**Background**

Small shops that glue frames and cartons lay hot-melt beads by hand. They want a six-axis collaborative robot arm with a proximity skin and a dispensing valve, on a bench where people work beside it. Integrators order it from a catalogue. The maker is a machine builder with a small assembly team. Tooling must pay at 500 arms a year, and assemblers do no drilling or reaming.

**Goals**

- Carry 10 kg besides the valve at 1,300 mm working radius, tool pointing down.
- Base and shoulder reach 120°/s, the other axes 180°/s.
- With a bare tool face, the elbow turns 140° each way, the shoulder 90° each way from upright and every other axis 300°.
- Return to a point within ±0.05 mm.
- Notice a hand 100 mm from forearm or wrist.
- Hold its position when power fails.
- Weigh at most 50 kg with the valve, so that two people and a hoist can set it up.
- Parts and assembly cost at most €9,000.

**Constraints**

- A separate controller supplies 48 V, 20 A at most, a stop line that it can cut, and a CAN bus. Usual consumption is 350 W. Its cable ends in a size 3A heavy-duty connector.
- The bench has four M8 threads on a 170 mm circle, 15 mm deep. It may be drilled further.
- The tool face follows ISO 9409-1-50-4-M6. An eight-pin M8 socket beside it gives 24 V, 0.5 A.
- The valve's block runs at 140 °C and takes adhesive at 40 bar through two hoses in 38 mm sleeves. It has four M5 threads, 14 mm deep, on a 24 mm square.
- Protection is IP54, indoors.

---

## What the stretched arm asks

**1. Link lengths.** Shoulder to elbow is 607 mm and elbow to wrist 568 mm. The wrist's second axis adds 62 + 63 = 125 mm. With the tool plumb that makes 1,300 mm from the shoulder.

I allow 1.4 kg for valve and plate. Load and valve ask 11.4 × 9.81 × 1.3 = 145 N m of the shoulder. With the arm's own weight I estimate 312 N m at J2 and 141.5 N m at J3, to be confirmed by weighing. The two adhesive hoses aren't in these sums yet; their weight and pull must be added. At J4 the tool face is at most √(125² + 108²) = 165 mm away, so load and valve, taken there, ask 18 N m.

**2. Three joint sizes, two rotor lines.** One size for all six joints would be simplest to stock. But I estimate a large joint at 9 kg and a wrist joint at 2.1 kg, so large joints throughout would bring the arm to nearly 70 kg. J1 and J2 are therefore identical, J3 is smaller, and J4 to J6 are alike. To serve the cost aim, J1 to J3 share rotor bearings, encoder and drive board, and so do J4 to J6.

## Turning without backlash

**3. Strain wave gears.** A planetary reducer with one arcminute of backlash would let the tool move 1,300 × 0.00029 = 0.38 mm, far over the target. Strain wave units avoid this, and their crossed roller bearing carries the next link. The circular spline is the output, so the ratios are 121 and 101.

| | J1, J2 | J3 | J4–J6 |
|---|---|---|---|
| Needed, level | 312 N m (J2) | 141.5 N m | 18 N m from the load (J4) |
| Motor × ratio × 0.8 | 348 N m | 145 N m | 44 N m |
| Joint, rated / peak | 281 / 459 N m | 140 / 204 N m | 44 / 70 N m |
| Brake × ratio | 544 N m | 222 N m | 81 N m |

The gear limits the rating of J1 to J3. The next gear size for J2 doesn't fit the 155 mm barrel. I keep the slim joint for now, and with it J2 and J3 exceed their rating when stretched level.

**4. A hollow stack.** Gear, motor, brake, encoders and drive board stand in line, with a 42CrMo4 shaft through gear, motor and brake. The front bearing alone places the rotor lengthwise. A wave spring loads the rear one. A thin tube, fast in the output flange, guards the wires and carries the output's angle back to the encoder board. At 19 bits, one step is 2π × 1,300 / 524,288 = 0.016 mm at the tool.

## Wires that twist but don't pull

**5. Through the middle.** An outside harness would snag, and slip rings cost money in six places. Nine wires run from board to board through 21 mm tubes in J1 to J3 and 12 mm tubes in J4 and J5, and four go on through J6 to the tool board. They are held on both sides of each joint, so the twist stays off the plugs. Three wires share the 12 A lasting supply current, 4 A each behind 5 A fuses. The usual 350 W is 7.3 A. The stop line alone feeds brakes and gate drivers, so cutting it removes torque and closes the brakes.

## Seams without fitting work

**6. Spigot, radial screws, spring dowels.** A ring of axial M5 heads outside the 151 mm neck would widen it to at least 168 mm. Instead each spigot enters a mouth and takes fourteen radial screws, with a rubber ring over their heads. Two slotted spring dowels carry the torque. At the large seam each takes 459 / (2 × 0.066) = 3.5 kN, or 4.1 kN at a brake stop's 544 N m, of some 13 kN in single shear. They grip in plain drilled holes, so nothing is reamed at assembly. They stand 157.5° apart, so a seam fits one way only.

## Castings that carry the reach

**7. Links.** The upper arm is a waisted tube, 113 mm across at its narrowest with a 6 mm wall. Even the full 459 N m there gives 459,000 / 51,000 = 9 MPa, so stiffness and casting set the wall. Both long links are sand cast, because a pattern costs less than a long metal die. Housings, knuckle and foot are compact and go into gravity dies. The wrist housing's die makes 1,500 a year.

**8. Foot.** Four M8 × 30 bolts reach 12.4 mm into the bench. At J2's peak the two far bolts take about 459 / (2 × 0.152) = 1.5 kN each. Two 8 mm pins take J1's torque: 459 / (2 × 0.088) = 2.6 kN each.

## Noticing a hand

**9. Plated shells under silicone.** A pressure pad reacts only on contact, so it fails the 100 mm target. I use capacitive electrodes: two half shells on the forearm and a hood on each wrist joint, moulded in ABS and copper plated. The outside senses. The inside is driven as a guard, because the earthed casting lies just beneath. Silicone sleeves cover them and screw shut along a slit.

## Keeping the valve's heat out

**10. An offset laminate plate.** An aluminium bracket would carry heat into the flange. A 12 mm phenolic plate puts 50 mm of laminate between block and nearest flange screw. With a conductivity near 0.3 W/(m K), about 0.3 × 0.044 × 0.012 / 0.05 × 100 K = 0.3 W passes along it. Spacers leave 13 mm of air above it. But the heater's sheath runs 15 mm beneath the plate and past two flange screws; what heat reaches them through the air must be worked out with the cover.

The block itself is bare, and at 140 °C it burns a hand that touches it. An insulating cover must enclose block, valve module, hose elbows and hose nuts, from the hose cuffs down to the nozzle's tip; its outside temperature has to be tested, and its weight adds to J3's load.

## Making

- **Castings, A356:** sand cores, in all but the foot, leave through the open mouths. Mouths, spigots and gear seats are machined, and radial holes drilled in jigs.
- **Flanges, carriers, brake seats, 6061-T6:** turned from bar, with the centring diameters on the lathe.
- **Caps, covers, electrodes, ABS:** injection moulded. Brass limiters take the screws' clamping force.
- **Skins, silicone:** pressed over steel plates or rails, and slit so that they strip off the cores.
- **Sheet metal plates:** laser cut.
- **Bought:** gears, motors, brakes, encoders, bearings, seals, connectors, valve and hoses.

## Assembly and service

1. Bond stator and rotor; build shaft, bearings and brake into a motor.
2. Add motor, gear, output flange, encoder and drive board to each housing. Wire the wrist joints on the bench, since a finished plug doesn't pass their tubes.
3. Build upward from the foot. At J1 to J3, draw the plug through the tube as the seam closes.
4. Slip each seam's ring on beside its seat, pin and screw the seam, then stretch the ring over the heads.
5. Close the caps, then add electrodes and skins.
6. Calibrate; fit valve and hoses on site.

Every seam parts at a plug. A damaged wrist wire means taking that joint to the bench.

## Check against the brief

- **10 kg at 1,300 mm:** met by estimate for short moves, since 312 and 141.5 N m lie under the peaks. Missed for lasting work stretched level, where the ratings are 281 and 140 N m. These average the torque over the gear's turning, so pauses don't help: moves there must alternate with lighter ones, such as returns without the 10 kg, and long holds need the brakes. Can the buyer work that way? If not, J2 and J3 need the next gear size in wider barrels, and so does J1 as J2's twin. Then it must be worked out whether the 5.6 kg left under the weight limit covers all three and the valve's cover, and whether motors good for 348 and 145 N m still carry the added weight. The tilting load on the output bearings must be confirmed with their supplier.
- **Speed:** met without load; 120°/s at base and shoulder takes 20 × 121 = 2,420 of the motor's 2,450 rpm, 180°/s elsewhere 30 × 101 = 3,030 of 3,100. To be tested with the load stretched out: lifting it at full speed, J2 alone draws 312 × 2.1 / 48 = 14 A before losses, above the lasting 12 A. J3 lifting with it adds 141.5 × 3.14 / 48 = 9 A. Together that passes the controller's 20 A, so a speed limit for such moves must be worked out.
- **Travel:** met; ±160° at the elbow, ±360° in the other joints, though the bench stops the shoulder near 100° from upright. No joint has a stop of its own, so software limits it. With hoses on, base and wrist use only part of it.
- **±0.05 mm:** to be tested.
- **Hand at 100 mm:** to be tested. The forearm's knuckle has no electrode; if a hand beside it goes unnoticed, it needs one.
- **Holding without power:** met by the brake torques. A brake stop can load a gear above its start-stop peak (544 against 459 N m at J2), so its momentary limit must be confirmed.
- **50 kg:** met at an estimated 44.4 kg.
- **€9,000:** not costed; this and the tooling's payback must be worked out before release. Shared joints, shared rotor lines and sand-cast links serve it.
- **500 a year, no drilling or reaming at assembly:** met by jig-drilled seams and spring dowels; tooling payback not costed.
- **48 V, 20 A, stop line, CAN, connector:** the connections are met, sized for 12 A lasting. Peak current, which needs the speed limit named above, and the usual 350 W are to be tested.
- **Bench and tool face:** met, with 12.4 mm of bolt in 15 mm threads and four M6 on a 50 mm circle, once the bench has two 8 mm pin holes.
- **24 V, 0.5 A:** designed for 0.6 A; to be tested through its electronic fuse.
- **Valve:** its screws enter 11.8 mm of the 14 mm threads, so that fit is met. The laminate grade must be ordered for 140 °C, and the 40 bar hose joints are to be tested. Safe work beside people is missed until the valve's cover is worked out: the thickness of its wall, the ways out for hoses, heater cord and air tube, and a hold that keeps its heat off the flange screws. J3's motor has 145 − 141.5 = 3.5 N m left, so about 0.8 m from the elbow the cover may weigh 3.5 / (9.81 × 0.8) = 0.4 kg at most, less what the hoses take. If that leaves too little, J3 needs a stronger motor.
- **IP54:** to be tested.

The model below still has the bare valve and the slim joints. I won't release it until the valve's cover is drawn in, cost and tooling payback are worked out and the buyer has answered on the lighter moves in between, because the housing dies depend on that answer.

design.py (build123d, millimetres) builds the pieces and their assembly, and ends with product, the parts list, where each made piece names the folder of its shop programs. Part 1 of 4:

FILE: design.py
"""Six-axis collaborative arm for 10 kg and 1300 mm, with a proximity skin and a hot-melt dispensing valve.

A joint's own frame: z runs from the middle of its output seam toward its cap, and its branch points along +y.
"""

from functools import cache
from math import cos, degrees, hypot, pi, radians, sin, tan

from build123d import *


class Sizes:
    """A named set of sizes."""

    def __init__(self, **sizes):
        self.__dict__.update(sizes)


# ---------------------------------------------------------------- Axes
SHOULDER_HEIGHT, UPPER_ARM, FOREARM, TOOL_REACH = 176.5, 607, 568, 108
POSE = (-53.5, -18.8, 89.9, 18.9, 0, 0)  # from the upright arm
TRAVEL = (360, 360, 160, 360, 360, 360)  # each way from upright
BEAD = ((-21.5, 24.5, 57, -81.5, 0, -21.5, 1.4), (-3, 34.5, 43, -77.5, 0, -3, 0.5), (9.5, 44.5, 26, -70.5, 0, 9.5, 0.5),
        (25.5, 40.5, 38.5, -84, -9, 15, 0.6), (43.5, 39, 41.5, -83, -15, 18.5, 0.6), (62, 40, 36, -74, -15, 22, 0.6),
        (54, 23.5, 58.5, -82, 0, 4, 0.5), (0, 0, 0, 0, 0, 0, 1.4))

# ---------------------------------------------------------------- Fits and fasteners
# Screws in metal are set with medium thread locker; those of gears and seams are of class 12.9.
# In aluminium, which is T6 throughout, they are tightened to 1.3 (M3), 2.6 (M4) and 5 N m (M5).
# The M3 button heads take 0.6 N m; those of caps and electrodes seat on brass limiters, so the ABS bears only the gasket's push.
PLAY, MILLED_PLAY = 0.04, 0.1  # off the diameter of what enters a turned or bonded seat, or a casting's milled bore
PILOT_PLAY, JOURNAL_GRIP, RUBBER_GRIP = 0.01, 0.015, 0.3  # on the diameter: what centres a rotor; m5 in a bearing; seals and grommets in their bores
SLIP_PLAY, SEAT_GRIP = 0.02, 0.04  # on the diameter: round a bearing or a dowel's free end; the brake seat's pilot in the motor carrier, never loose when both are turned to IT7
CLEAR = {2: 2.4, 2.5: 2.9, 3: 3.4, 4: 4.5, 5: 5.5, 6: 6.6, 8: 9}
PITCH = {2: 0.4, 2.5: 0.45, 3: 0.5, 4: 0.7, 5: 0.8, 6: 1, 8: 1.25}
HEAD = {2: (3.8, 1.5), 2.5: (4.5, 2), 3: (5.5, 2.5), 4: (7, 3), 5: (8.5, 4), 6: (10, 5), 8: (13, 6)}  # ISO 4762: diameter, key
BOARD_T, BOARD_HOLE, PEG_D, STUD_AF, STUD_THREAD = 1.6, 3.2, 3, 5.5, 6
INSERT_D, INSERT_L = 3, 4
CAST_FILLET, MOULD_FILLET = 2, 0.8  # inside corners
SHUT_OFF = 4  # degrees of lean on a window's edge, along which the mould's halves shut on each other
DOWEL_GRIP = 0.012  # m6 in a reamed hole

# ---------------------------------------------------------------- Seams: a spigot in a mouth, radial screws, a rubber ring over their heads
SEAM_LIP, SEAM_GAP, RING_SEAT, RING_T, SEAM_SHOULDER = 1.5, 0.5, 1, 1.3, 3
SPIGOT_RELIEF = 0.3  # a long link's spigot ends short of the mouth's floor, so that only its wide shoulder bears
TICK_L, TICK_DEPTH = 5, 0.5  # zero marks beside the rings of base and shoulder
SEAM_PLACES, SEAM_DOWELS = 16, (0, 7)  # two of the places take spring dowels, which carry the torque and fit one way only
DOWEL_WALL, DOWEL_SLIT = 0.2, 0.15  # ISO 8752 as fitted, in diameters; free it is 0.4 to 0.7 larger than its H12 holes


def seam_sizes(**sizes):
    s = Sizes(**sizes)
    s.end = s.ring / 2 + SEAM_LIP  # the mouth's end face, from the screw circle
    s.seat = s.d / 2 - RING_SEAT - 0.5 - s.screw  # the flats under the heads
    s.throat = s.spigot / 2 - SEAM_SHOULDER
    s.sunk = s.screw_l - 1.5  # depth of the holes in a spigot
    return s


LARGE_SEAM = seam_sizes(name="Large", d=151, ring=11, spigot=132, depth=8, slot=9, screw=5, screw_l=12, dowel=6, dowel_l=16)
ELBOW_SEAM = seam_sizes(name="Elbow", d=118, ring=8.5, spigot=102, depth=6.5, slot=7.4, screw=4, screw_l=10, dowel=5, dowel_l=14)
FOREARM_SEAM = seam_sizes(name="Forearm", d=96, ring=8.5, spigot=78, depth=6.5, slot=7.4, screw=4, screw_l=10, dowel=5, dowel_l=14)
WRIST_SEAM = seam_sizes(name="Wrist", d=88, ring=7, spigot=72, depth=5, slot=6, screw=3, screw_l=10, dowel=4, dowel_l=12)

# ---------------------------------------------------------------- Rotor lines: J1 to J3 share one, J4 to J6 the other
ARM_LINE = Sizes(
    name="Arm", nose=35, cam=38, journal=40, rotor=50, tail=38, bore=30, key=3, key_l=10, key_depth=1.8,
    bearing=52, bearing_no=6808, nose_seal=42, seal=47, clip_groove=33, clip_t=1.5, journal_groove=38.5, snap_w=2.3,
    tube=28, tube_bore=21, tube_end=25, tube_bearing=32, tube_bearing_no=6705, tube_groove=33.7,
    brake=78, brake_pcd=70, code_ring=52, stud_r=43, board_r=47, board_bore=24, board_flat=40, bus_flat=40,
    deck=93, deck_bore=79.5, bush=20, leg=22, bundle=6.2, bridges=((17, 17, 0), (34, 0, -90), (17, -18, 180)), gap_pad=(26, 9),
    ports={"J1": (24, 330), "J2": (32, 90), "J3": (30, 210), "J4": (43, 170), "J5": (44, 295), "J6": (44, 250)})
WRIST_LINE = Sizes(
    name="Wrist", nose=22, cam=23, journal=25, rotor=30, tail=24, bore=18, key=2, key_l=6, key_depth=1.2,
    bearing=37, bearing_no=6805, nose_seal=28, seal=32, clip_groove=21, clip_t=1.2, journal_groove=24, snap_w=1.75,
    tube=16, tube_bore=12, tube_end=15, tube_bearing=21, tube_bearing_no=6702, tube_groove=22,
    brake=51, brake_pcd=45, code_ring=36, stud_r=30, board_r=35, board_bore=18, board_flat=33, bus_flat=28.5,
    deck=67, deck_bore=53, bush=12, leg=16, bundle=4.7, bridges=((20, 15, 180), (14, 0, -90), (20, -17, 180)), gap_pad=(16, 6),
    ports={"J1": (19.5, 330), "J2": (22, 90), "J3": (23, 210), "J4": (31, 129), "J5": (32, 292), "J6": (32.5, 188), "J7": (30, 10)})
BEARING_W, TUBE_BEARING_W, SEAL_W, LIP_GRIP, SPRING_H, CLIP_GROOVE_W = 7, 4, 4, 0.3, 1, 1.1
TRACK_RELIEF = 0.1  # off the journal where the motor seal runs, so that the bearing passes without scoring it
END_FLOAT = 0.4  # the front bearing alone places the rotor and takes the cam's thrust; tube bearing and brake disc have this room along the shaft
CODE_HUB, CODE_HUB_L, CODE_SHIM = 2.6, 5.8, 0.3  # the output's code ring stands on the tube bearing, over a shim picked to bring both rings flush
BRIM_SCREWS, SPLINE_SCREWS = 12, 16
CARRIER_HUB, CARRIER_FLOOR, GEAR_PILOT, LEAD_NOTCH = 9.5, 4, 1, 12
CARRIER_DOWEL, CARRIER_DOWEL_L, CARRIER_DOWEL_ANGLE = 3, 8, 270
SEAT_PILOT, SEAT_RIM, SEAT_STEP, SEAT_SCREW, SEAT_THREAD_L, FLANGE_HUB = 3, 6.5, 1, 3, 8, 3
DECK_T, DECK_GAP, POST_W, STUD_PAD_W, LEG_SCREW_ANGLE, TIP_RELIEF = 3.5, 4.5, 6, 6.5, 15, 3  # the board carrier
POST_ANGLE, POST_T, POST_TOP, POST_TIE_Z, PLUG_WAY_X, PLUG_WAY_R = 105, 3, 122, 117, -4, 3  # a wrist's tie post stands above the housing's rim, beside the plug's way
READER_SCREW_INSET, GAP_PAD_T, GAP_PAD_SHIFT = 4, 5, 3
SPACING_STUD, PLATE_T, CAP_SCREW_R = 8, 3, 30
STUD_ANGLE, BRAKE_ANGLE, CAP_SCREW_ANGLE, BRANCH_ANGLE, LEAD_ANGLE = 30, 60, 90, 90, 210


def joint_sizes(**sizes):
    """Adds the levels of the stack inside a joint, from its output end."""
    s = Sizes(**sizes)
    s.ratio = s.reduction + 1  # the flexspline is held and the circular spline driven
    s.bottom = s.seam.end + SEAM_GAP
    s.spline_top = s.spline_z + s.spline_w
    s.carrier_z = s.spline_top + s.race_w + s.brim
    s.brim_bore = s.spline + 4
    s.seat_z = s.carrier_z + s.carrier_t
    s.seat_top = s.seat_z + 2 * s.seam.screw + 2
    s.relief_z = s.spline_z - SEAL_W - 0.5
    s.cam_z = s.spline_z + 3
    s.cam_top = s.cam_z + s.line.key_l + 3
    s.floor_z = s.carrier_z + CARRIER_FLOOR
    s.front_z = s.floor_z - BEARING_W
    s.snap_z = s.front_z - s.line.clip_t - 0.1
    s.stack_z = s.floor_z + 1 + s.winding
    s.stack_top = s.stack_z + s.stack
    s.rear_z = s.stack_top + s.winding + 1
    s.carrier_top = s.rear_z + SEAT_PILOT
    s.brake_z = s.carrier_top + SEAT_RIM
    s.rim_z = s.brake_z - SEAT_STEP
    s.brake_top = s.brake_z + s.brake_h
    s.key_z = ((s.cam_z + s.cam_top) / 2, s.brake_top - s.line.key_l / 2 - 4)
    s.tail_z, s.shaft_top = s.brake_z + 1 - END_FLOAT, s.brake_top + 4
    s.tube_z, s.tube_top = -s.seam.depth - FLANGE_HUB, s.brake_top + 7.5
    s.shim_z = s.tube_top - CODE_HUB_L - CODE_SHIM
    s.steady_z = s.shim_z - TUBE_BEARING_W
    s.pocket_z, s.clip_z = s.steady_z - END_FLOAT, s.shim_z + END_FLOAT
    s.reader_z = s.tube_top + 1
    s.deck_z = s.reader_z + BOARD_T
    s.deck_top = s.deck_z + DECK_T
    s.drive_z = s.deck_top + DECK_GAP
    s.logic_z = s.drive_z + BOARD_T + s.top_stud
    s.plate_z = s.logic_z + (BOARD_T + SPACING_STUD if s.line is WRIST_LINE else 0)
    s.seat_screw_r = (s.stator + s.carrier) / 4
    return s


# Outside: the barrel's radius is `belly` at belly_z and `crown` at its height; the branch lies at `rise` and its seam at `reach`.
# `rated` is the lesser of the motor's lasting torque through the gear at 80% and the gear's limit for average load; `peak` is the gear's limit
LARGE = joint_sizes(
    name="Large", seam=LARGE_SEAM, line=ARM_LINE, belly=77.7, belly_z=65, crown=70, height=193.5, rise=90, reach=103,
    blend=(19, 5), cut_z=150, slant=27.5, wall=5, dish=94,
    gear=142, gear_no=32, gear_pcd=132, spline=110, spline_pcd=100, teeth_d=82, spline_z=4, spline_w=17, race_w=24, brim=3,
    carrier=114, carrier_t=6, stator=100, air_gap=70, stack=25, winding=6, brake_h=18.5, top_stud=40,
    reduction=120, motor_nm=3.6, motor_amps=15, motor_awg=16, motor_leads=(28, 56, 60), rpm=2450, brake_nm=4.5, rated=281, peak=459, speed=120)
ELBOW = joint_sizes(
    name="Elbow", seam=ELBOW_SEAM, line=ARM_LINE, belly=60.7, belly_z=55, crown=55, height=154, rise=68, reach=75,
    blend=(15, 2), cut_z=118.5, slant=27.5, wall=4.5, dish=74,
    gear=110, gear_no=25, gear_pcd=102, spline=85, spline_pcd=77, teeth_d=64, spline_z=3.5, spline_w=14, race_w=20, brim=3,
    carrier=93, carrier_t=5, stator=80, air_gap=61, stack=18, winding=4.5, brake_h=15.5, top_stud=22,
    reduction=100, motor_nm=1.8, motor_amps=12, motor_awg=18, motor_leads=(25, 41, 55), rpm=3100, brake_nm=2.2, rated=140, peak=204, speed=180)
WRIST = joint_sizes(
    name="Wrist", seam=WRIST_SEAM, line=WRIST_LINE, belly=45.6, belly_z=70, crown=44, height=154.5, rise=62, reach=63,
    blend=(3, 4), cut_z=112, slant=0, wall=4,
    gear=80, gear_no=17, gear_pcd=74, spline=60, spline_pcd=54, teeth_d=44, spline_z=3, spline_w=10, race_w=19.5, brim=2.5,
    carrier=67, carrier_t=4, stator=54, air_gap=40, stack=16, winding=4, brake_h=13.5, top_stud=30,
    reduction=100, motor_nm=0.55, motor_amps=3.8, motor_awg=20, motor_leads=(25, 75, 37), rpm=3100, brake_nm=0.8, rated=44, peak=70, speed=180)
JOINTS = (LARGE, LARGE, ELBOW, WRIST, WRIST, WRIST)

# ---------------------------------------------------------------- Caps and covers
CAP_WALL, COVER_WALL, DISH_DEPTH, DISH_SLOPE, INLAY_T = 2.5, 2, 4.5, 8, 0.5
GASKET_T, GASKET_GAP, GASKET_W = 3, 2, 3.2
WELL_D, WELL_WALL, WELL_FLOOR = 6.6, 1.6, 2
LIMITER_D, COVER_LIMITER_L = 4.5, 6  # a limiter is as long as a well's floor is thick; those of a wrist reach through cover and electrode
CABLE_HOLE, CABLE_HOLE_D, SENSOR_CABLE = (32, 0), 8, 2.5  # the sensor cable leaves a wrist cover here
TURRET_R, TURRET_TOP, KEY_R, KEY_D, KEYPAD_R, KEYPAD_Z, KEYPAD_T, KEYPAD_SCREW_R = 21.5, 167, 11, 7, 18, 157.5, 1, 12.5
LIGHT_D, LIGHT_STEM = 10, 5
SWITCH_H, KEY_GAP, MAT_SQUEEZE = 2.1, 0.25, 0.8

# ---------------------------------------------------------------- Foot
FOOT_SEAM_Z, SOLE_T = SHOULDER_HEIGHT - LARGE.rise, 16
FOOT_ROWS = ((0, 92, 3.3), (SOLE_T, 91.4, 3.3), (38, 85.5, 2.75), (60, 79.5, 2.25), (83, 75.9, 2))  # height, half width, fullness
BOLT_PCD, POCKET_WALL, POCKET_W, POCKET_R, POCKET_H, POCKET_FILLET = 170, 48, 80, 22, 67, 1.5  # four M8 bolts
FOOT_TICK = (76.6, 77, 7)  # radius, height, lean
ANCHOR_L = 30  # the bolts reach through the sole into the table
FOOT_PIN, FOOT_PIN_L, FOOT_PIN_IN, FOOT_PIN_R, FOOT_PIN_ANGLE = 8, 24, 10, 88, 30  # two pins place the foot on the table and take the torque of J1
FOOT_BORE, SOLE_PLATE_D, SOLE_RECESS, SOLE_SCREW_R, SOLE_PLATE_T = 132, 156, 4, 72, 1.5
INLET_X, INLET_Z, INLET_PAD, INLET_BORE, INLET_SCREWS = -94, 22, (46, 38), 21, 30  # heavy-duty connector, size 3A
EARTH_AT, EARTH_Z, EARTH_NICHE = (0, 70), 14, 12
STANDOFF_D, STANDOFF_L = 4.2, 8  # clinched into the sole plate
INLET_BOARD, INLET_BOARD_AT, INLET_BOARD_Z = (60, 44), (-12, -25), SOLE_RECESS - SOLE_PLATE_T + STANDOFF_L
INLET_BOARD_SCREWS, INLET_TIE, TIE_SLOT = ((-38, -7), (14, -7), (-38, -30), (14, -30)), (0, -8), (2.5, 5.5)

# ---------------------------------------------------------------- Long links: (distance from the lower axis, radius)
UPPER_ARM_ROWS, UPPER_ARM_WALL = ((190, 68), (270, 61.3), (350, 57.5), (430, 56.5)), 6
FOREARM_ROWS, FOREARM_WALL = ((170, 39.5), (290, 35), (410, 37.5)), 5
KNUCKLE = Sizes(name="Forearm", seam=FOREARM_SEAM, belly=61, belly_z=48, crown=56, height=117, rise=59, reach=75, blend=(3, 4), cut_z=111, slant=0, wall=5, dish=ELBOW.dish)
KNUCKLE_DECK, KNUCKLE_DECK_T, KNUCKLE_RECESS, KNUCKLE_BORE = 104, 7, 104, 44

# ---------------------------------------------------------------- Skin: soft covers over stiff plated shells, which are its electrodes
SKIN = Sizes(belly=52.6, belly_z=70, crown=50.8, height=166, rise=WRIST.rise, blend=(8, 4))
SKIN_BOTTOM, SKIN_BORE, SKIN_BRANCH, SKIN_BRANCH_BORE, SKIN_STEP = 0.5, 51, 51, 49, 1.4
SKIN_SWEEP = ((60, 157), (14, 152), (-3, 146), (-14, 134), (-21, 114), (-29, 93), (-42, 79), (-60, 72))  # y, z of the step on each flank
SKIN_COLLAR = (17, 6, 124, 24)  # the step round the branch: y, from z, to z, corner radius
SKIN_SCREW_Y, SKIN_SCREW_Z, HEM_SCREW_Y, HEM_SCREW_Z, SLEEVE_SCREW_Y = 49, (128, 150), 48, 10, 50.5
CLOSURE_W, CLOSURE_T, RAIL_T, CLOSURE_SLEEVE, CLOSURE_GRIP, CLOSURE_PAD, CLOSURE_BOSS = 5, 1.5, 2.5, 3, 8, 16, (7, 6, 17)  # steel plates and rails in a slit's thick edges
SKIN_SLIT, SLIT_GASKET_T = 1.4, 2  # the screws draw a slit's foam gasket down by 30% before they seat on their sleeves
SLIT_GASKETS = {  # y, z: each fills the skin's section along one stretch of its slit
    "Forearm": ((48.5, 69), (51.5, 69), (54, 71.5), (54, 503), (51.5, 505.5), (44, 505.5), (44, 502.5), (48, 501.5), (48, 71)),
    "Wrist": ((46.5, 112), (59, 110), (60, 106), (62, 106), (62, 113), (58, 113.3), (54.2, 115.2), (52, 118.5), (52, 124), (53.4, 124), (52.6, 155), (51.3, 155),
              (51, 163.5), (49, 166), (45.4, 166), (45.4, 164.5), (47.5, 164.5), (49.6, 162.5), (49.6, 156.5), (46.5, 156.5)),
    "Hem": ((46.3, 0.5), (53.1, 0.5), (53.1, 6), (51.8, 6), (51.8, 8), (55, 10.3), (62, 11), (62, 18), (60, 18), (59, 13), (44.5, 13), (44.5, 7), (45.8, 6))}
RIPPLE_L, RIPPLE_DEPTH, RIPPLE_SLANT = 46, 1.1, 24
DISC_R, DISC_Z, DISC_DOME, FLUTES = 45, 162.5, 2.5, 36
SLEEVE_R, SLEEVE_BORE, SLEEVE_Z, SLEEVE_RIPPLE_Z, SLEEVE_SCREW_Z = 54, 51.7, (69, 505.5), (118, 457), (85, 220, 355, 490)
SENSOR_L, SENSOR_W, SENSOR_T, SENSOR_SCREWS, SENSOR_BOSS, SENSOR_BOSS_R = 40, 14, 1, 18, 2.5, 3
SENSOR_Y, SLEEVE_SENSOR_R, SLEEVE_SENSOR_Z, SLEEVE_PORT_Z, SLEEVE_PORT_D = -31, 39, (225, 355), 290, 12
HOOD_Z, HOOD_R, HOOD_WALL, HOOD_NOTCH, HOOD_SLOT = 18, 49.7, 1.5, (15, 112), (42, 157)  # notch: y, top; slot: width, top
HOOD_RIBS, HOOD_RIB_R, RIB_T, RIB_DRAFT = (180, 240, 300, 360), (45.9, 45), 1, 0.5
SHELL_Z, SHELL_WALL, SHELL_EDGE, SHELL_NOTCH, SHELL_SCREW_Z = (95, 480), 2, 9, (22, 8), (170, 410)
SHELL_SPOT, SHELL_SPOT_D = 1, 12  # spot faces on the forearm, for the shells' wells and their limiters
SHELL_RIB_Z = (105, 145, 195, 240, 283, 310, 345, 385, 435, 470)  # one lies under each hose strap

# ---------------------------------------------------------------- Tool flange, ISO 9409-1-50-4-M6
TOOL_Z = WRIST.rise - TOOL_REACH
TOOL_BOSS, TOOL_BOSS_H, TOOL_RECESS, TOOL_RECESS_H, TOOL_PCD, TOOL_THREAD_L, TOOL_PIN = 63, 5, 31.5, 6, 50, 10, 6
TOOL_GROOVE_Z, SOCKET_Z, SOCKET_SEAT, SOCKET_FLAT = -16, -25, 43, 12
TOOL_FLOOR, TOOL_BOARD_R, TOOL_BOARD_FLAT, TOOL_SCREW_AT, TOOL_SPACER, TOOL_BUNDLE = -30, 31, 16, (26, 9), 3, 3

# ---------------------------------------------------------------- Tie mounts, bonded into the bores of spigots and tool flange: radius, angle, level
MOUNT_W, MOUNT_L, MOUNT_H, MOUNT_R, MOUNT_SLOT = 8, 12, 3.6, 30, (4, 1.4)
UPPER_MOUNTS = {"shoulder": (56, 90, 104), "elbow": (43, 90, 531)}
FORE_MOUNTS = {"knuckle": (31, 90, 76), "wrist": (30, 259, 503), "sensors": (30, 214, 503)}
TOOL_MOUNTS = {"flange": (WRIST_SEAM.throat, 180, -16)}

# ---------------------------------------------------------------- Sockets: their pins in turn, and each mouth's place and direction
BUS_NETS, TOOL_BUS_NETS = "+48V CANH +48V - +48V GND CANL GND STOP GND", "+48V CANH GND CANL"
MOTOR_NETS, THERMISTOR_NETS, BRAKE_NETS, ENCODER_NETS = "U V W", "T_MOTOR GND", "BRAKE_HI BRAKE_LO", "+3V3 GND SCK MISO CS_MOTOR CS_OUTPUT"
LINK_NETS, SENSOR_NETS, KEYPAD_NETS = "+3V3 GND TX RX", "+3V3 GND SDA SCL", "LIGHT GND KEY1 KEY2 KEY3 KEY4"
ELECTRODE_NETS, TOOL_NETS = "ELECTRODE GUARD", "AI1 AI2 DI2 DI1 +24V DO2 DO1 GND"
LOGIC_PORTS = {"J1": (Vector(12.5, -15.5), 330), "J2": (Vector(20, -2.5), 330), "J3": (Vector(8, 18.5), 90), "J4": (Vector(-8, 18.5), 90), "J5": (Vector(0, -9), 180)}
TOOL_PORTS = {"J1": (Vector(3, 19), 180), "J2": (Vector(0, -14.5), 270)}
INLET_PORTS = {"J1": (Vector(-24, -31), 90), "J2": (Vector(0, -31), 90)}
KEYPAD_PORT, SENSOR_PORT = (Vector(0, -9), 0), 18.6

# ---------------------------------------------------------------- Dispensing gear, from the tool face; it reaches out along -y
SPACER_D, SPACER_L, ADAPTER_T, ADAPTER_R, ADAPTER_W, ADAPTER_L = 12, 13, 12, 39, 44, 116
VALVE_TOP, VALVE_BOTTOM, VALVE_Y, NOZZLE_Y, NOZZLE_TIP = -SPACER_L - ADAPTER_T, -96, (-68, -112), -124, -154
VALVE_SCREWS, VALVE_THREAD_L = [(x, y) for x in (-12, 12) for y in (-78, -102)], 14
PORT_Y, PORT_Z, HOSE_X, HOSE_LEAN, CUFF, HOSE_D = -77, -83, 58, 22, (48, 128), 38
FEED_D, NOZZLE_BORE, NIPPLE_D, NIPPLE_L, AIR_D, AIR_STAND, AIR_MOUTH = 4, 1.2, 14, 25, 6, 9, 15
STRAP_W, STRAP_T, UPPER_STRAP_Z, FOREARM_STRAP_Z = 20, 2, (336, 365), (283, 310)
LAP_START, UPPER_LAPS, FOREARM_LAP = 200, (90, 122), 40  # degrees: a strap's end lies over its first turn
HOSE_PITCH, HOLDER_STAND = HOSE_D + 1, 27


# ================================================================ Shared features
UP, DOWN = (Align.CENTER, Align.CENTER, Align.MIN), (Align.CENTER, Align.CENTER, Align.MAX)
CUT = Mode.SUBTRACT


def polar(r, angle, z=0):
    return Vector(r * cos(radians(angle)), r * sin(radians(angle)), z)


def circle_of(r, count, start=0, z=0):
    return [polar(r, start + k * 360 / count, z) for k in range(count)]


def chamfered(corners):
    """A closed outline of (r, z); a third number breaks that corner."""
    points = []
    for before, (r, z, *size), after in zip([corners[-1], *corners], corners, [*corners[1:], corners[0]]):
        for other in (before, after) if size else ():
            share = size[0] / hypot(other[0] - r, other[1] - z)
            points.append((r + (other[0] - r) * share, z + (other[1] - z) * share))
        if not size:
            points.append((r, z))
    return points


def profile(corners, plane=Plane.XZ):
    """The half section of a round piece."""
    with BuildSketch(plane) as sketch:
        with BuildLine():
            Polyline(chamfered(corners), close=True)
        make_face()
    return sketch.sketch


def band(inner, outer, z0, z1, edge=None):
    """The half section of a plain ring, from its diameters."""
    return profile([(d / 2, z, edge) if edge else (d / 2, z) for d, z in ((inner, z0), (outer, z0), (outer, z1), (inner, z1))])


def barrel_r(s, z):
    return s.belly - (s.belly - s.crown) * ((z - s.belly_z) / (s.height - s.belly_z)) ** 2


def barrel(s, z0, z1, inset=0):
    """The gently bellied drum of a joint."""
    flank = [(inset - barrel_r(s, z), z) for z in (z0, (z0 + z1) / 2, z1)]
    with BuildPart() as drum:
        with BuildSketch(Plane.YZ):
            with BuildLine():
                ThreePointArc(flank)
                Polyline(flank[2], (0, z1), (0, z0), flank[0])
            make_face()
        revolve(axis=Axis.Z)
    return drum.part


def flare(s, r, y):
    """A branch that starts round at y and flows into the barrel, lofted through saddle-shaped sections."""
    above, below, count, rails = *s.blend, 32, []
    for k in range(count):
        turn = 2 * pi * k / count - pi / 2
        wrap = radians(86) * cos(turn) * (1 + 0.2 * sin(turn) ** 2) * min(1, 1.04 * r / s.belly)
        z = s.rise + sin(turn) * (r + (above + below) / 2 + (above - below) / 2 * sin(turn))
        start = Vector(r * cos(turn), y, s.rise + r * sin(turn))
        end = polar(barrel_r(s, z) - 0.25, 90 - degrees(wrap), z)
        normal = Vector(sin(wrap), cos(wrap), barrel_r(s, z - 0.5) - barrel_r(s, z + 0.5))
        rails.append((start, start + Vector(0, (end - start).dot(normal) / normal.Y, 0), end))
    rows = [[a * (1 - t) ** 2 + b * 2 * t * (1 - t) + c * t * t for a, b, c in rails] for t in (k / 6 for k in range(7))]
    rows.append([Vector(a.X / 2, -5, (a.Z + s.rise) / 2) for a, _, _ in rails])
    *sections, root = [Wire([Edge.make_spline(row, periodic=True, parameters=list(range(count + 1)))]) for row in rows]
    faces = [Face(sections[0]), *Shell.make_loft(sections).faces(), *Shell.make_loft([sections[-1], root], ruled=True).faces(), Face(root)]
    return Solid(Shell(faces))


def branch_plane(s):
    """The middle of the branch's seam, z outward."""
    return Plane((0, s.reach, s.rise), x_dir=(-1, 0, 0), z_dir=(0, 1, 0))


def cap_plane(s):
    return Plane((0, 0, s.cut_z), x_dir=(1, 0, 0), z_dir=(0, -sin(radians(s.slant)), cos(radians(s.slant))))


def radial_places(r, dowels=False):
    """A seam's screws, or its dowels, at this radius; z outward."""
    return [Rot(0, 0, k * 360 / SEAM_PLACES) * Pos(r, 0, 0) * Rot(0, 90, 0) for k in range(SEAM_PLACES) if (k in SEAM_DOWELS) == dowels]


def blind_hole(d, depth):
    """A blind hole along -z, which ends in its drill's point."""
    with BuildPart() as hole:
        revolve(profile([(0, 0), (d / 2, 0), (d / 2, -depth), (0, -depth - 0.3 * d)]), Axis.Z)
    return hole.part


def spigot_holes(seam):
    """The threads and dowel holes in a spigot."""
    with BuildPart() as holes:
        with Locations(radial_places(seam.spigot / 2)):
            Cylinder(seam.screw / 2, seam.sunk, align=DOWN)
        add([at * blind_hole(seam.dowel, seam.sunk) for at in radial_places(seam.spigot / 2, dowels=True)])
    return holes.part


def mouth_cut(seam):
    """What is machined out of a mouth: bore with lead-in, ring seat, flats for the heads, screw holes and dowel holes."""
    r = seam.spigot / 2
    with BuildPart() as cut:
        with BuildSketch():
            Circle(seam.d / 2 + 4)
            RegularPolygon(seam.seat, SEAM_PLACES, major_radius=False, rotation=180 / SEAM_PLACES, mode=CUT)
        extrude(amount=seam.slot / 2, both=True)
        revolve(band(seam.d - 2 * RING_SEAT, seam.d + 8, -seam.ring / 2, seam.ring / 2), Axis.Z)
        revolve(profile([(0, -seam.depth), (r, -seam.depth), (r, seam.end - 0.5), (r + 0.5, seam.end), (0, seam.end)]), Axis.Z)
        for d, dowels in ((CLEAR[seam.screw], False), (seam.dowel, True)):
            with Locations(radial_places(r - 1, dowels)):
                Cylinder(d / 2, seam.seat - r + 2, align=UP)
    return cut.part


def rounded_square(width, z):
    with BuildSketch(Plane.XY.offset(z)) as sketch:
        RectangleRounded(width, width, 0.38 * width)
    return sketch.sketch


def tick(at, outward, along):
    """A V-groove in a face."""
    with BuildPart() as groove:
        with BuildSketch(Plane(at, x_dir=outward, z_dir=along)):
            Polygon((-TICK_DEPTH, 0), (1, -1 - TICK_DEPTH), (1, 1 + TICK_DEPTH), align=None)
        extrude(amount=TICK_L / 2, both=True)
    return groove.part


# ================================================================ Castings
def gear_screws(s, z=0):
    return circle_of(s.gear_pcd / 2, BRIM_SCREWS, 180 / BRIM_SCREWS, z)


def carrier_dowel(s, z):
    """Clocks the motor carrier, and the gear with it, in the housing."""
    return polar(s.gear_pcd / 2, CARRIER_DOWEL_ANGLE, z)


def branch_room(s, stock=0, beyond=0):
    """The hollow of a branch, which narrows to the shoulder in its mouth."""
    seam = s.seam
    r, neck, back = seam.d / 2 - s.wall - 1, seam.throat - stock, -seam.depth - 3
    with BuildPart() as room:
        revolve(profile([(0, -s.reach), (r, -s.reach), (r, back - (r - seam.throat) / 2), (neck, back + stock / 2), (neck, seam.end + beyond), (0, seam.end + beyond)]), Axis.Z)
        fillet(room.edges().filter_by(GeomType.CIRCLE).sort_by(Axis.Z)[1], 2 * CAST_FILLET)
    return branch_plane(s).location * Rot(0, 0, 90) * room.part


def barrel_room(s, z0, z1):
    with BuildPart() as room:
        add(barrel(s, z0, z1, s.wall))
        fillet(room.edges().filter_by(Plane.XY), CAST_FILLET)
    return room.part


def housing_room(s, stock=0, beyond=0):
    """The hollow of a housing; with stock and prints it is the sand core."""
    gear, bore, z0 = (s.gear + PLAY) / 2 - stock, s.carrier / 2 + 0.5 - stock, s.bottom - beyond
    with BuildPart() as room:
        add(branch_room(s, stock, beyond))
        Cylinder(s.gear / 2 + s.wall + 2, s.seat_top, align=UP, mode=CUT)  # the wall round the gear runs on across the branch
        add(barrel_room(s, s.seat_top, s.height + beyond))
        revolve(profile([(0, z0), (gear, z0), (gear, s.seat_z - stock), (bore, s.seat_z - stock), (bore, s.seat_top + 1), (0, s.seat_top + 1)]), Axis.Z)
        if stock:
            fillet(room.edges().sort_by_distance((0, -gear, s.seat_z - stock))[0], CAST_FILLET)
    return room.part


def tee(s, z0, z1):
    """Barrel, flare and the neck that carries the mouth."""
    with BuildPart() as body:
        add(barrel(s, z0, z1))
        add(flare(s, s.seam.d / 2, s.reach - s.seam.ring / 2 + 1))
        with Locations(branch_plane(s).offset(s.seam.end)):
            Cylinder(s.seam.d / 2 - 0.5, s.seam.ring + SEAM_LIP, align=DOWN)
            Cylinder(s.seam.d / 2, SEAM_LIP + 1, align=DOWN)
        for side in (1, -1) if s is LARGE else ():
            z, y = s.bottom + 1 + TICK_L / 2, s.reach - s.seam.end - TICK_L / 2
            add([tick((side * barrel_r(s, z), 0, z), (side, 0, 0), (0, 0, 1)), tick((side * s.seam.d / 2, y, s.rise), (side, 0, 0), (0, 1, 0))], mode=CUT)
    return body.part


def make_housing(s):
    seal, seal_top = s.gear / 2 + 1, s.bottom + SEAL_W + 0.5
    with BuildPart() as housing:
        add(tee(s, s.bottom, s.height))
        split(bisect_by=cap_plane(s), keep=Keep.BOTTOM)
        add(housing_room(s), mode=CUT)
        add(branch_plane(s).location * mouth_cut(s.seam), mode=CUT)
        revolve(profile([(0, s.bottom), (seal + 0.5, s.bottom), (seal, s.bottom + 0.5), (seal, seal_top), (0, seal_top)]), Axis.Z, mode=CUT)
        with Locations(gear_screws(s, s.seat_z)):
            Cylinder(s.seam.screw / 2, s.seat_top - s.seat_z, align=UP, mode=CUT)
        with Locations(carrier_dowel(s, s.seat_z)):
            Cylinder((CARRIER_DOWEL + SLIP_PLAY) / 2, s.seat_top - s.seat_z, align=UP, mode=CUT)
    return housing.part


def knuckle_room(stock=0, beyond=0):
    s, neck, eye = KNUCKLE, ELBOW_SEAM.throat - stock, KNUCKLE_BORE / 2
    z0, z1 = -ELBOW_SEAM.end - beyond, s.cut_z + beyond
    with BuildPart() as room:
        add(barrel_room(s, ELBOW_SEAM.depth + 4, KNUCKLE_DECK - KNUCKLE_DECK_T))
        add(branch_room(s, stock, beyond))
        with Locations((0, 0, KNUCKLE_DECK - KNUCKLE_DECK_T)):
            Cylinder(s.crown + 1, 20, align=UP, mode=CUT)
        revolve(profile([(0, z0), (neck, z0), (neck, s.belly_z), (eye, s.belly_z), (eye, z1), (0, z1)]), Axis.Z)
    return room.part


def make_knuckle():
    """The forearm's bend at the elbow."""
    s, seam = KNUCKLE, ELBOW_SEAM
    with BuildPart() as knuckle:
        add(tee(s, 0, s.cut_z))
        Cylinder(seam.d / 2, seam.end, align=DOWN)
        add(knuckle_room(), mode=CUT)
        add(Rot(180, 0, 0) * mouth_cut(seam), mode=CUT)
        add(branch_plane(s).location * mouth_cut(s.seam), mode=CUT)
        with Locations((0, 0, KNUCKLE_DECK)):
            Cylinder(KNUCKLE_RECESS / 2, 20, align=UP, mode=CUT)
        with Locations(circle_of(CAP_SCREW_R, 3, CAP_SCREW_ANGLE, KNUCKLE_DECK)):
            Hole(1.5, KNUCKLE_DECK_T)
    return knuckle.part


UPPER_LINK = Sizes(seams=(LARGE_SEAM, ELBOW_SEAM), ends=(LARGE.reach, UPPER_ARM - ELBOW.reach), rows=UPPER_ARM_ROWS, wall=UPPER_ARM_WALL)
FORE_LINK = Sizes(seams=(FOREARM_SEAM, WRIST_SEAM), ends=(KNUCKLE.reach, FOREARM - WRIST.reach), rows=FOREARM_ROWS, wall=FOREARM_WALL)
UPPER_LINK.mouths = [Pos(0, 0, z) * turn for z, turn in zip(UPPER_LINK.ends, (Rot(0, 0, 0), Rot(0, 180, 0)))]  # as they lie on its spigots
FORE_LINK.mouths = [Pos(0, 0, z) * turn for z, turn in zip(FORE_LINK.ends, (Rot(0, 0, 180), Rot(180, 0, 0)))]


def link_flank(link):
    (low, high), (z0, z1) = link.seams, link.ends
    return [(low.d / 2, z0 + low.end), *((r, z) for z, r in link.rows), (high.d / 2, z1 - high.end)]


def waisted(flank, low_end, high_end):
    """A round body with a smooth flank; each end runs from the flank to the axis."""
    with BuildPart() as body:
        with BuildSketch(Plane.XZ):
            with BuildLine():
                Spline(flank)
                Polyline(flank[0], *low_end, *high_end[::-1], flank[-1])
            make_face()
        revolve(axis=Axis.Z)
    return body.part


def link_room(link, beyond=0):
    flank, ends = [(r - link.wall, z) for r, z in link_flank(link)], []
    for seam, z, way, k in zip(link.seams, link.ends, (-1, 1), (0, -1)):
        r = seam.spigot / 2 - 2 * seam.screw
        flank[k] = (flank[k][0] - 1.5, flank[k][1] - way * 20)
        ends.append([(r, z - way * (seam.end + 3)), (r, z + way * (seam.depth + beyond)), (0, z + way * (seam.depth + beyond))])
    return waisted(flank, *ends)


def make_link(link):
    """Upper arm or forearm: a waisted hollow casting with a spigot at each end."""
    spigots = []
    for seam, z, way in zip(link.seams, link.ends, (-1, 1)):
        r, tip = (seam.spigot - MILLED_PLAY) / 2, z + way * (seam.depth - SPIGOT_RELIEF)
        spigots.append([(r, z - way * seam.end), (r, tip - way * 0.5), (r - 0.5, tip), (0, tip)])
    with BuildPart() as tube:
        add(waisted(link_flank(link), *spigots))
        if link is FORE_LINK:
            add(sensor_bosses())
        add(link_room(link), mode=CUT)
        for seam, mouth in zip(link.seams, link.mouths):
            add(mouth * spigot_holes(seam), mode=CUT)
        if link is FORE_LINK:
            with Locations(SLEEVE_PORT):  # the sensor cables enter here
                Hole(SLEEVE_PORT_D / 2, 2 * link.wall)
            with Locations(SLEEVE_SENSOR_SCREWS):
                Hole(1, INSERT_L)
            with Locations([turn * at for turn in SHELL_TURNS for at in SHELL_SCREWS]):
                Cylinder(1.5, 2 * link.wall, align=DOWN, mode=CUT)
                Cylinder(SHELL_SPOT_D / 2, WELL_FLOOR, align=DOWN, mode=CUT)
    return tube.part


def sensor_screws(board):
    return [board * Pos(way * SENSOR_SCREWS / 2, 0, 0) for way in (1, -1)]


def sensor_bosses():
    """The forearm's seats for the sensor boards and their grommet, under the skin's slit"""
    with BuildPart() as bosses:
        with Locations(SLEEVE_SENSOR_SCREWS):
            Cone(4.5, 3, 6, align=DOWN)
        with Locations(SLEEVE_PORT):
            Cone(SLEEVE_PORT_D / 2 + 4, SLEEVE_PORT_D / 2 + 3, 3, align=DOWN)
    return bosses.part


SLEEVE_PORT = Pos(0, dict(FOREARM_ROWS)[SLEEVE_PORT_Z] + 0.5, SLEEVE_PORT_Z) * Rot(-90, 0, 0)
SLEEVE_SENSORS = [Pos(0, SLEEVE_SENSOR_R, z) * Rot(-90, 0, 0) * Rot(0, 0, turn) for z, turn in zip(SLEEVE_SENSOR_Z, (-90, 90))]
SLEEVE_SENSOR_SCREWS = [at for board in SLEEVE_SENSORS for at in sensor_screws(board)]
INLET = Pos(INLET_X, 0, INLET_Z) * Rot(0, -90, 0)


def foot_section(z, half, fullness):
    points = [polar(half / (abs(cos(radians(a))) ** fullness + abs(sin(radians(a))) ** fullness) ** (1 / fullness), a) for a in range(90, 450, 9)]
    with BuildSketch(Plane.XY.offset(z)) as sketch:
        add(Face(Wire([Edge.make_spline(points, periodic=True, parameters=list(range(len(points) + 1)))])))
    return sketch.sketch


def foot_room(stock=0):
    throat, z, top = LARGE_SEAM.throat, FOOT_SEAM_Z - 11, FOOT_SEAM_Z + LARGE_SEAM.end + stock
    neck = [(throat - stock, z + stock), (throat - 1.4 * stock, top)] if stock else [(throat, top)]
    with BuildPart() as room:
        revolve(profile([(0, -stock), (FOOT_BORE / 2 + stock / 25, -stock), (throat, z), *neck, (0, top)]), Axis.Z)
    return room.part


def bolt_pocket():
    with BuildPart() as pocket:
        with BuildSketch(Plane.XY.offset(SOLE_T)):
            RectangleRounded(POCKET_W, POCKET_W, POCKET_R)
        extrude(amount=POCKET_H, taper=-1)
        fillet(pocket.edges().group_by(Axis.Z)[0], POCKET_FILLET)
    return pocket.part


def foot_body(stock=0):
    """The foot before its mouth and holes are cut; with stock it is the casting."""
    (_, half, fullness), (neck_z, neck_r, _) = FOOT_ROWS[0], FOOT_ROWS[-1]
    top, pocket = FOOT_SEAM_Z + LARGE_SEAM.end + stock, bolt_pocket()
    with BuildPart() as foot:
        loft([foot_section(*row) for row in FOOT_ROWS[1:]])
        loft([foot_section(-stock, half + stock / 27, fullness), foot_section(*FOOT_ROWS[1])])
        revolve(profile([(0, neck_z), (neck_r - 0.1, neck_z), (neck_r - 0.5 - stock / 26, top), (0, top)]), Axis.Z)  # the lip carries draft
        with GridLocations(2 * POCKET_WALL + POCKET_W, 2 * POCKET_WALL + POCKET_W, 2, 2):
            add(pocket, mode=CUT)
        with BuildSketch(Plane.XY.offset(-stock)):  # connector pad
            with Locations((INLET_X + 9, 0)):
                RectangleRounded(24 + stock / 14, INLET_PAD[0] + stock / 14, 3)
        extrude(amount=INLET_PAD[1] + stock, taper=2)
        add(foot_room(stock), mode=CUT)
        add(Pos(0, -FOOT_TICK[0], FOOT_TICK[1]) * Rot(-FOOT_TICK[2], 0, 0) * tick((0, 0, 0), (0, -1, 0), (0, 0, 1)), mode=CUT)
    return foot.part


def make_foot():
    with BuildPart() as foot:
        add(foot_body())
        split(bisect_by=Plane.YZ.offset(INLET_X))
        add(Pos(0, 0, FOOT_SEAM_Z) * mouth_cut(LARGE_SEAM), mode=CUT)
        Cylinder(SOLE_PLATE_D / 2, SOLE_RECESS, align=UP, mode=CUT)
        with Locations(circle_of(BOLT_PCD / 2, 4, 45, SOLE_T)):
            Cylinder(CLEAR[8] / 2, SOLE_T, align=DOWN, mode=CUT)
        add([Pos(at) * Rot(180, 0, 0) * blind_hole(FOOT_PIN, FOOT_PIN_IN + 1) for at in circle_of(FOOT_PIN_R, 2, FOOT_PIN_ANGLE)], mode=CUT)
        with Locations(circle_of(SOLE_SCREW_R, 4, 20, SOLE_RECESS)):
            Cylinder(1.5, 8, align=UP, mode=CUT)
        with Locations((*EARTH_AT, EARTH_Z)):  # niche and thread for the earth screw
            Cylinder(2, 9, align=UP, mode=CUT)
        with BuildSketch(Plane.XY.offset(EARTH_Z)):
            with Locations((EARTH_AT[0], EARTH_AT[1] - EARTH_NICHE / 2)):
                SlotCenterToCenter(EARTH_NICHE, EARTH_NICHE, rotation=90)
        extrude(amount=SOLE_RECESS - EARTH_Z, mode=CUT)
        with Locations(INLET):
            Cylinder(INLET_BORE / 2, 32, align=DOWN, mode=CUT)
            with GridLocations(1, INLET_SCREWS, 1, 2):
                Cylinder(1.5, 8, align=DOWN, mode=CUT)
    return foot.part


def make_sole_plate():
    with BuildPart() as plate:
        Cylinder(SOLE_PLATE_D / 2 - 0.3, SOLE_PLATE_T, align=UP)
        with Locations(circle_of(SOLE_SCREW_R, 4, 20)):
            Hole(CLEAR[3] / 2)
        with Locations(*INLET_BOARD_SCREWS):
            Hole(STANDOFF_D / 2)
    return plate.part


def make_seam_ring(seam):
    """Smaller than its seat, which it grips and seals."""
    with BuildPart() as ring:
        revolve(band(seam.d - 2 * (RING_SEAT + LIP_GRIP), seam.d + 2 * (RING_T - RING_SEAT), -seam.ring / 2, seam.ring / 2), Axis.Z)
    return ring.part


# ================================================================ Turned pieces of a joint
def flange_outline(s):
    line, r, top = s.line, (s.seam.spigot - MILLED_PLAY) / 2, s.bottom + SEAL_W + 1.5
    hub, bore = line.tube_end / 2 + 4, line.tube_end / 2
    return [(bore, s.tube_z), (hub, s.tube_z, 0.5), (hub, -s.seam.depth), (r, -s.seam.depth, 0.5), (r, top, 0.8),
            (s.spline / 2, top, 0.5), (s.spline / 2, s.spline_z), (line.nose_seal / 2, s.spline_z, 0.4),
            (line.nose_seal / 2, s.relief_z), (bore, s.relief_z, 0.2)]


def flange_screws(s, z=0):
    return circle_of(s.spline_pcd / 2, SPLINE_SCREWS, 180 / SPLINE_SCREWS, z)


def make_output_flange(s):
    seam = s.seam
    with BuildPart() as flange:
        revolve(profile(flange_outline(s)), Axis.Z)
        with Locations(flange_screws(s, -seam.depth)):
            Cylinder(CLEAR[seam.screw] / 2, seam.depth + s.spline_z, align=UP, mode=CUT)
            Cylinder(HEAD[seam.screw][0] / 2 + 0.5, seam.screw + 0.5, align=UP, mode=CUT)
        add(spigot_holes(seam), mode=CUT)
    return flange.part


def tube_outline(s):
    line, rear = s.line, s.steady_z
    end, bore = (line.tube_end - PLAY) / 2, line.tube_bore / 2
    return [(bore, s.tube_z), (end, s.tube_z, 0.4), (end, s.relief_z), (line.tube / 2, s.relief_z), (line.tube / 2, rear),
            (end, rear), (end, s.tube_top, 0.4), (bore, s.tube_top)]


def make_cable_tube(s):
    """Guards the harness from the rotor and carries the output's angle back to the encoder."""
    with BuildPart() as tube:
        revolve(profile(tube_outline(s)), Axis.Z)
    return tube.part

def carrier_outline(s):
    line, nose, r = s.line, s.carrier_z - CARRIER_HUB, (s.gear - MILLED_PLAY) / 2
    hub, land, bore, pocket = line.bearing / 2 + 2, line.seal / 2 - 0.5, (s.stator + PLAY) / 2, (line.bearing + SLIP_PLAY) / 2
    pilot, pilot_z = (s.brim_bore - PILOT_PLAY) / 2, s.carrier_z - GEAR_PILOT  # centres the gear on the rotor
    return [(line.seal / 2, nose, 0.3), (hub, nose, 0.5), (hub, pilot_z), (pilot, pilot_z, 0.2), (pilot, s.carrier_z), (r, s.carrier_z), (r, s.seat_z, 0.5),
            (s.carrier / 2, s.seat_z), (s.carrier / 2, s.carrier_top, 0.5), (bore, s.carrier_top, 0.5), (bore, s.stack_z),
            (s.stator / 2 - 1, s.stack_z), (s.stator / 2 - 1, s.floor_z), (pocket, s.floor_z, 0.4),
            (pocket, s.floor_z - BEARING_W), (land, s.floor_z - BEARING_W), (land, nose + SEAL_W), (line.seal / 2, nose + SEAL_W)]


def make_motor_carrier(s):
    with BuildPart() as carrier:
        revolve(profile(carrier_outline(s)), Axis.Z)
        with Locations(gear_screws(s, s.seat_z)):
            Hole(CLEAR[s.seam.screw] / 2, s.carrier_t)
        with Locations(circle_of(s.seat_screw_r, 3, 0, s.carrier_top)):
            Hole(SEAT_SCREW / 2, SEAT_THREAD_L)
        with Locations(carrier_dowel(s, s.seat_z)):
            Hole(CARRIER_DOWEL / 2, s.carrier_t)
        if s is WRIST:  # room for the tips of the board carrier's screws
            with Locations(leg_screws(s.line, s.carrier_top)):
                Hole(CLEAR[3] / 2, TIP_RELIEF)
        with Locations(Rot(0, 0, LEAD_ANGLE) * Pos(s.seat_screw_r, 0, s.stack_top)):  # the motor's leads leave here
            Box(16, LEAD_NOTCH, 20, align=UP, mode=CUT)
    return carrier.part


def shaft_outline(s):
    line, z0, groove = s.line, s.relief_z + 0.5, s.cam_z - s.line.clip_t - 0.1
    nose, cam, journal, tail, bore = line.nose / 2, (line.cam - PILOT_PLAY) / 2, (line.journal + JOURNAL_GRIP) / 2, (line.tail - PLAY) / 2, line.bore / 2
    seat, collar, pocket = (line.rotor - PLAY) / 2, line.rotor / 2 + 1.5, line.tube_bearing / 2
    track, snap = (line.journal - TRACK_RELIEF) / 2, line.journal_groove / 2
    return [(bore, z0), (nose, z0, 0.5), (nose, groove), (line.clip_groove / 2, groove), (line.clip_groove / 2, s.cam_z), (nose, s.cam_z),
            (cam, s.cam_z), (cam, s.cam_top), (track, s.cam_top, 0.3), (track, s.snap_z), (snap, s.snap_z), (snap, s.front_z),
            (journal, s.front_z), (journal, s.floor_z), (journal + 1.5, s.floor_z),
            (journal + 1.5, s.stack_z - 3), (collar, s.stack_z - 3), (collar, s.stack_z - 1), (seat, s.stack_z - 1),
            (seat, s.stack_top + 1.5, 0.5), (journal + 1.5, s.stack_top + 1.5), (journal + 1.5, s.rear_z), (journal, s.rear_z),
            (journal, s.tail_z, 0.2), (tail, s.tail_z), (tail, s.shaft_top, 0.3), (pocket, s.shaft_top, 0.3),
            (pocket, s.clip_z + CLIP_GROOVE_W), (line.tube_groove / 2, s.clip_z + CLIP_GROOVE_W), (line.tube_groove / 2, s.clip_z),
            (pocket, s.clip_z), (pocket, s.pocket_z), (bore, s.pocket_z)]


def key_places(s):
    """The floors of the keyways for wave generator and brake hub."""
    return [Pos(d / 2 - s.line.key_depth, 0, z) * Rot(0, 90, 0) for d, z in zip((s.line.cam, s.line.tail), s.key_z)]


def make_rotor_shaft(s):
    with BuildPart() as shaft:
        revolve(profile(shaft_outline(s)), Axis.Z)
        with BuildSketch(*key_places(s)):
            SlotOverall(s.line.key_l, s.line.key)
        extrude(amount=s.line.key, mode=CUT)
    return shaft.part


def brake_seat_outline(s):
    line, pilot, floor = s.line, (s.stator + PLAY + SEAT_GRIP) / 2, s.rear_z + BEARING_W + SPRING_H
    pocket = (line.bearing + SLIP_PLAY) / 2  # pressing the seat in takes a third of this play; the bearing still slides under its spring
    step = (line.deck_bore - PLAY) / 2  # centres the board carrier
    return [(pocket, s.rear_z, 0.4), (pilot, s.rear_z, 0.5), (pilot, s.carrier_top), (s.carrier / 2, s.carrier_top),
            (s.carrier / 2, s.rim_z), (step, s.rim_z), (step, s.brake_z, 0.2), (line.bearing / 2 - 2.5, s.brake_z), (line.bearing / 2 - 2.5, floor), (pocket, floor)]


def seat_notch(s):
    """The middle of the notch's round end."""
    return (s.stator + LEAD_NOTCH) / 2 - 1


def make_brake_seat(s):
    with BuildPart() as seat:
        revolve(profile(brake_seat_outline(s)), Axis.Z)
        with Locations(circle_of(s.seat_screw_r, 3, 0, s.brake_z)):
            Hole(CLEAR[SEAT_SCREW] / 2)
        with Locations(leg_screws(s.line, s.brake_z) + circle_of(s.line.brake_pcd / 2, 3, BRAKE_ANGLE, s.brake_z)):
            Hole(1.5)
        with BuildSketch(Plane.XY.offset(s.rear_z)):  # the motor's leads lie in it while the motor goes through the housing's bore
            with Locations(polar(seat_notch(s) + LEAD_NOTCH / 2, LEAD_ANGLE)):
                SlotCenterToCenter(LEAD_NOTCH, LEAD_NOTCH, rotation=LEAD_ANGLE)
        extrude(amount=SEAT_PILOT + SEAT_RIM, mode=CUT)
    return seat.part


def leg_screws(line, z=0):
    return circle_of(line.stud_r, 3, LEG_SCREW_ANGLE, z)


def reader_screws(line, z=0):
    return circle_of(line.deck_bore / 2 - READER_SCREW_INSET, 3, BRANCH_ANGLE, z)


def board_carrier_outline(s):
    r, bore, hole = s.line.deck / 2, s.line.deck_bore / 2, s.line.bush / 2
    rim = [(r, POST_TOP), (r - POST_T, POST_TOP, 0.5), (r - POST_T, s.drive_z)] if s is WRIST else [(r, s.drive_z)]
    return [(bore, s.rim_z, 0.2), (r, s.rim_z), *rim, (bore, s.drive_z), (bore, s.deck_top), (hole, s.deck_top), (hole, s.deck_z), (bore, s.deck_z)]


def carrier_legs(s):
    """Angle and width of what is left of the skirt: three legs, and in the large joints a post that the bus is tied to through the open branch."""
    return [((STUD_ANGLE + LEG_SCREW_ANGLE) / 2 + turn, s.line.leg) for turn in (0, 120, 240)] + [(BRANCH_ANGLE, POST_W)] * (s is LARGE)


WRIST_POST = [(POST_ANGLE, POST_W)]


def carrier_pads(s):
    """What is left of the rim under the board: a pad for each stud, and the root of a wrist's tie post."""
    return [(STUD_ANGLE + turn, STUD_PAD_W) for turn in (0, 120, 240)] + WRIST_POST * (s is WRIST)


def plug_way_x(s):
    """Where the flat on the deck's edge begins, past which the bus plug comes up from the branch with its latch."""
    return PLUG_WAY_X if s is WRIST else -s.line.deck / 3


def make_board_carrier(s):
    """A stool over the brake. It centres the encoder reader, grips the bus, and leads the bridge's heat to the motor carrier and the housing."""
    line = s.line
    with BuildPart() as carrier:
        revolve(profile(board_carrier_outline(s)), Axis.Z)
        for stands, z0, z1 in [(carrier_legs(s), s.rim_z, s.deck_z), (carrier_pads(s), s.deck_top, s.drive_z)] + [(WRIST_POST, s.drive_z, POST_TOP)] * (s is WRIST):
            with BuildSketch(Plane.XY.offset(z0)):
                Circle(line.deck / 2 + 1)
                for angle, width in stands:
                    with Locations(Rot(0, 0, angle) * Pos(line.deck / 2, 0)):
                        Rectangle(line.deck / 2, width, mode=CUT)
            extrude(amount=z1 - z0, mode=CUT)
        if s is not LARGE:
            with BuildSketch(Plane.XY.offset(s.deck_z)):
                with Locations((plug_way_x(s), line.bus_flat)):
                    RectangleRounded(line.deck, line.deck, PLUG_WAY_R, align=Align.MIN)
            extrude(amount=DECK_T, mode=CUT)
        with Locations(leg_screws(line, s.deck_top)):
            Hole(CLEAR[3] / 2)
        with Locations(circle_of(line.stud_r, 3, STUD_ANGLE, s.drive_z)):
            Hole(1.5, STUD_THREAD)
        with Locations(reader_screws(line, s.deck_top)):
            Hole(1)
    return carrier.part


# ================================================================ Bought pieces of a joint
def make_flexspline(s):
    r, z = s.teeth_d / 2, s.carrier_z - s.brim
    with BuildPart() as hat:
        revolve(profile([(r - 0.7, s.spline_z + 2), (r, s.spline_z + 2), (r, z), (s.gear / 2 - 0.2, z), (s.gear / 2 - 0.2, s.carrier_z, 0.3),
                         (s.brim_bore / 2, s.carrier_z), (s.brim_bore / 2, z + 0.7), (r - 0.7, z + 0.7)]), Axis.Z)
        with Locations(gear_screws(s, s.carrier_z)):
            Hole(CLEAR[s.seam.screw] / 2)
    return hat.part


def make_circular_spline(s):
    with BuildPart() as ring:
        revolve(band(s.teeth_d + 0.4, s.spline - PLAY, s.spline_z, s.spline_top, 0.5), Axis.Z)
        with Locations(flange_screws(s)):
            Hole(CLEAR[s.seam.screw] / 2)
    return ring.part


def make_wave_generator(s):
    """The cam with its thin ball bearing: oval by some tenths, and drawn round"""
    line, r, race = s.line, s.teeth_d / 2 - 0.8, 0.37 * s.teeth_d
    with BuildPart() as cam:
        revolve(band(line.cam, 2 * r, s.cam_z, s.cam_top, 0.3), Axis.Z)
        for z in (s.cam_z, s.cam_top - 1.5):
            revolve(band(2 * race + 2, 2 * r - 2, z, z + 1.5), Axis.Z, mode=CUT)
        with Locations((line.cam / 2, 0, s.cam_z)):
            Box(2 * (line.key - line.key_depth + 0.1), line.key, 30, align=UP, mode=CUT)
    return cam.part


def make_output_race(s, inner):
    """One ring of the crossed roller bearing; the rollers are drawn with the inner one"""
    r, roller, top = s.spline / 2 + 1, s.race_w / 7, s.carrier_z - s.brim
    middle = top - s.race_w * 0.4
    with BuildPart() as ring:
        if inner:
            revolve(profile([(s.teeth_d / 2 + 1.5, s.spline_top), (r, s.spline_top), (r, middle - roller), (r + roller, middle),
                             (r, middle + roller), (r, top - 1), (s.teeth_d / 2 + 1.5, top - 1)]), Axis.Z)
            with Locations(flange_screws(s, s.spline_top)):
                Hole(s.seam.screw / 2, 8)
        else:
            r, outside = r + 0.1, (s.gear - PLAY) / 2
            revolve(profile([(r, s.spline_top + 2), (outside, s.spline_top + 2), (outside, top, 0.5), (r, top), (r, middle + roller),
                             (r + roller, middle), (r, middle - roller)]), Axis.Z)
            with Locations(gear_screws(s)):
                Hole(CLEAR[s.seam.screw] / 2)
    return ring.part


def make_stator(s):
    with BuildPart() as stator:
        revolve(band(s.air_gap + 1.5, s.stator - 4, s.stack_z - s.winding, s.stack_top + s.winding, 1), Axis.Z)
        with Locations((0, 0, s.floor_z)):
            with PolarLocations(s.stator / 2, 18):  # gaps between the coils
                Box(s.stator - s.air_gap, 1, 60, align=UP, mode=CUT)
        revolve(band(s.air_gap, s.stator, s.stack_z, s.stack_top, 0.3), Axis.Z)
    return stator.part


def make_rotor(s):
    with BuildPart() as rotor:
        revolve(band(s.line.rotor, s.air_gap - 1.2, s.stack_z - 1, s.stack_top + 1, 0.3), Axis.Z)
        with Locations((0, 0, s.floor_z)):
            with PolarLocations(s.air_gap / 2, 16):  # gaps between the magnets
                Box(5, 0.6, 60, align=UP, mode=CUT)
    return rotor.part


def make_brake(s):
    """Coil body, sprung armature and counter plate; the disc runs between the last two."""
    line, top = s.line, s.brake_top
    with BuildPart() as brake:
        revolve(band(line.tail + 8, line.brake, s.brake_z, top, 0.3), Axis.Z)
        revolve(band(line.tail, line.brake_pcd - 5, top - 4.2, top - 1.8), Axis.Z, mode=CUT)
        revolve(band(line.brake - 1, line.brake + 1, top - 6.6, top - 6.2), Axis.Z, mode=CUT)
        with Locations(circle_of(line.brake_pcd / 2, 3, BRAKE_ANGLE, top)):
            Hole(CLEAR[3] / 2)
    return brake.part


def make_brake_disc(s):
    """It slides on its key, so that the armature presses it on the counter plate and both faces grip."""
    line, top = s.line, s.brake_top
    with BuildPart() as disc:
        revolve(band(line.tail, line.tail + 6, s.brake_z + 1, top - 1, 0.2), Axis.Z)
        revolve(band(line.tail + 4, line.brake_pcd - 6, top - 4, top - 2), Axis.Z)
        with Locations((line.tail / 2, 0, s.brake_z)):
            Box(2 * (line.key - line.key_depth + 0.1), line.key, 30, align=UP, mode=CUT)
    return disc.part


def make_motor_code_ring(line):
    with BuildPart() as ring:
        revolve(band(line.tail, line.code_ring, -6.5, 0, 0.3), Axis.Z)
        revolve(band(line.tail - 2, line.tail + 2, -3.5, -3.1), Axis.Z)  # stops on the shaft's end
    return ring.part


def make_output_code_ring(line):
    with BuildPart() as ring:
        revolve(band(line.tube_end + 1, line.tail - 1, -2.7, 0, 0.3), Axis.Z)
        revolve(band(line.tube_end, line.tube_end + CODE_HUB, -CODE_HUB_L, 0), Axis.Z)
    return ring.part


def three_cornered(r):
    """A board's outline round three studs at this radius."""
    with BuildSketch() as sketch:
        RegularPolygon(r + 11, 3, rotation=STUD_ANGLE)
        fillet(sketch.vertices(), 5.5)
    return sketch.sketch


def make_encoder_reader(line):
    with BuildPart() as reader:
        with BuildSketch():
            Circle((line.deck_bore - MILLED_PLAY) / 2)
            Circle(line.tube_end / 2 + 0.5, mode=CUT)
            with Locations(reader_screws(line)):
                Circle(CLEAR[2] / 2, mode=CUT)
        extrude(amount=BOARD_T)
        with Locations((line.code_ring / 2 - 2, 0, 0), (1.5 - line.tail / 2, 0, 0)):  # a read head over each ring
            Box(4, 5, 0.6, align=DOWN)
    return reader.part
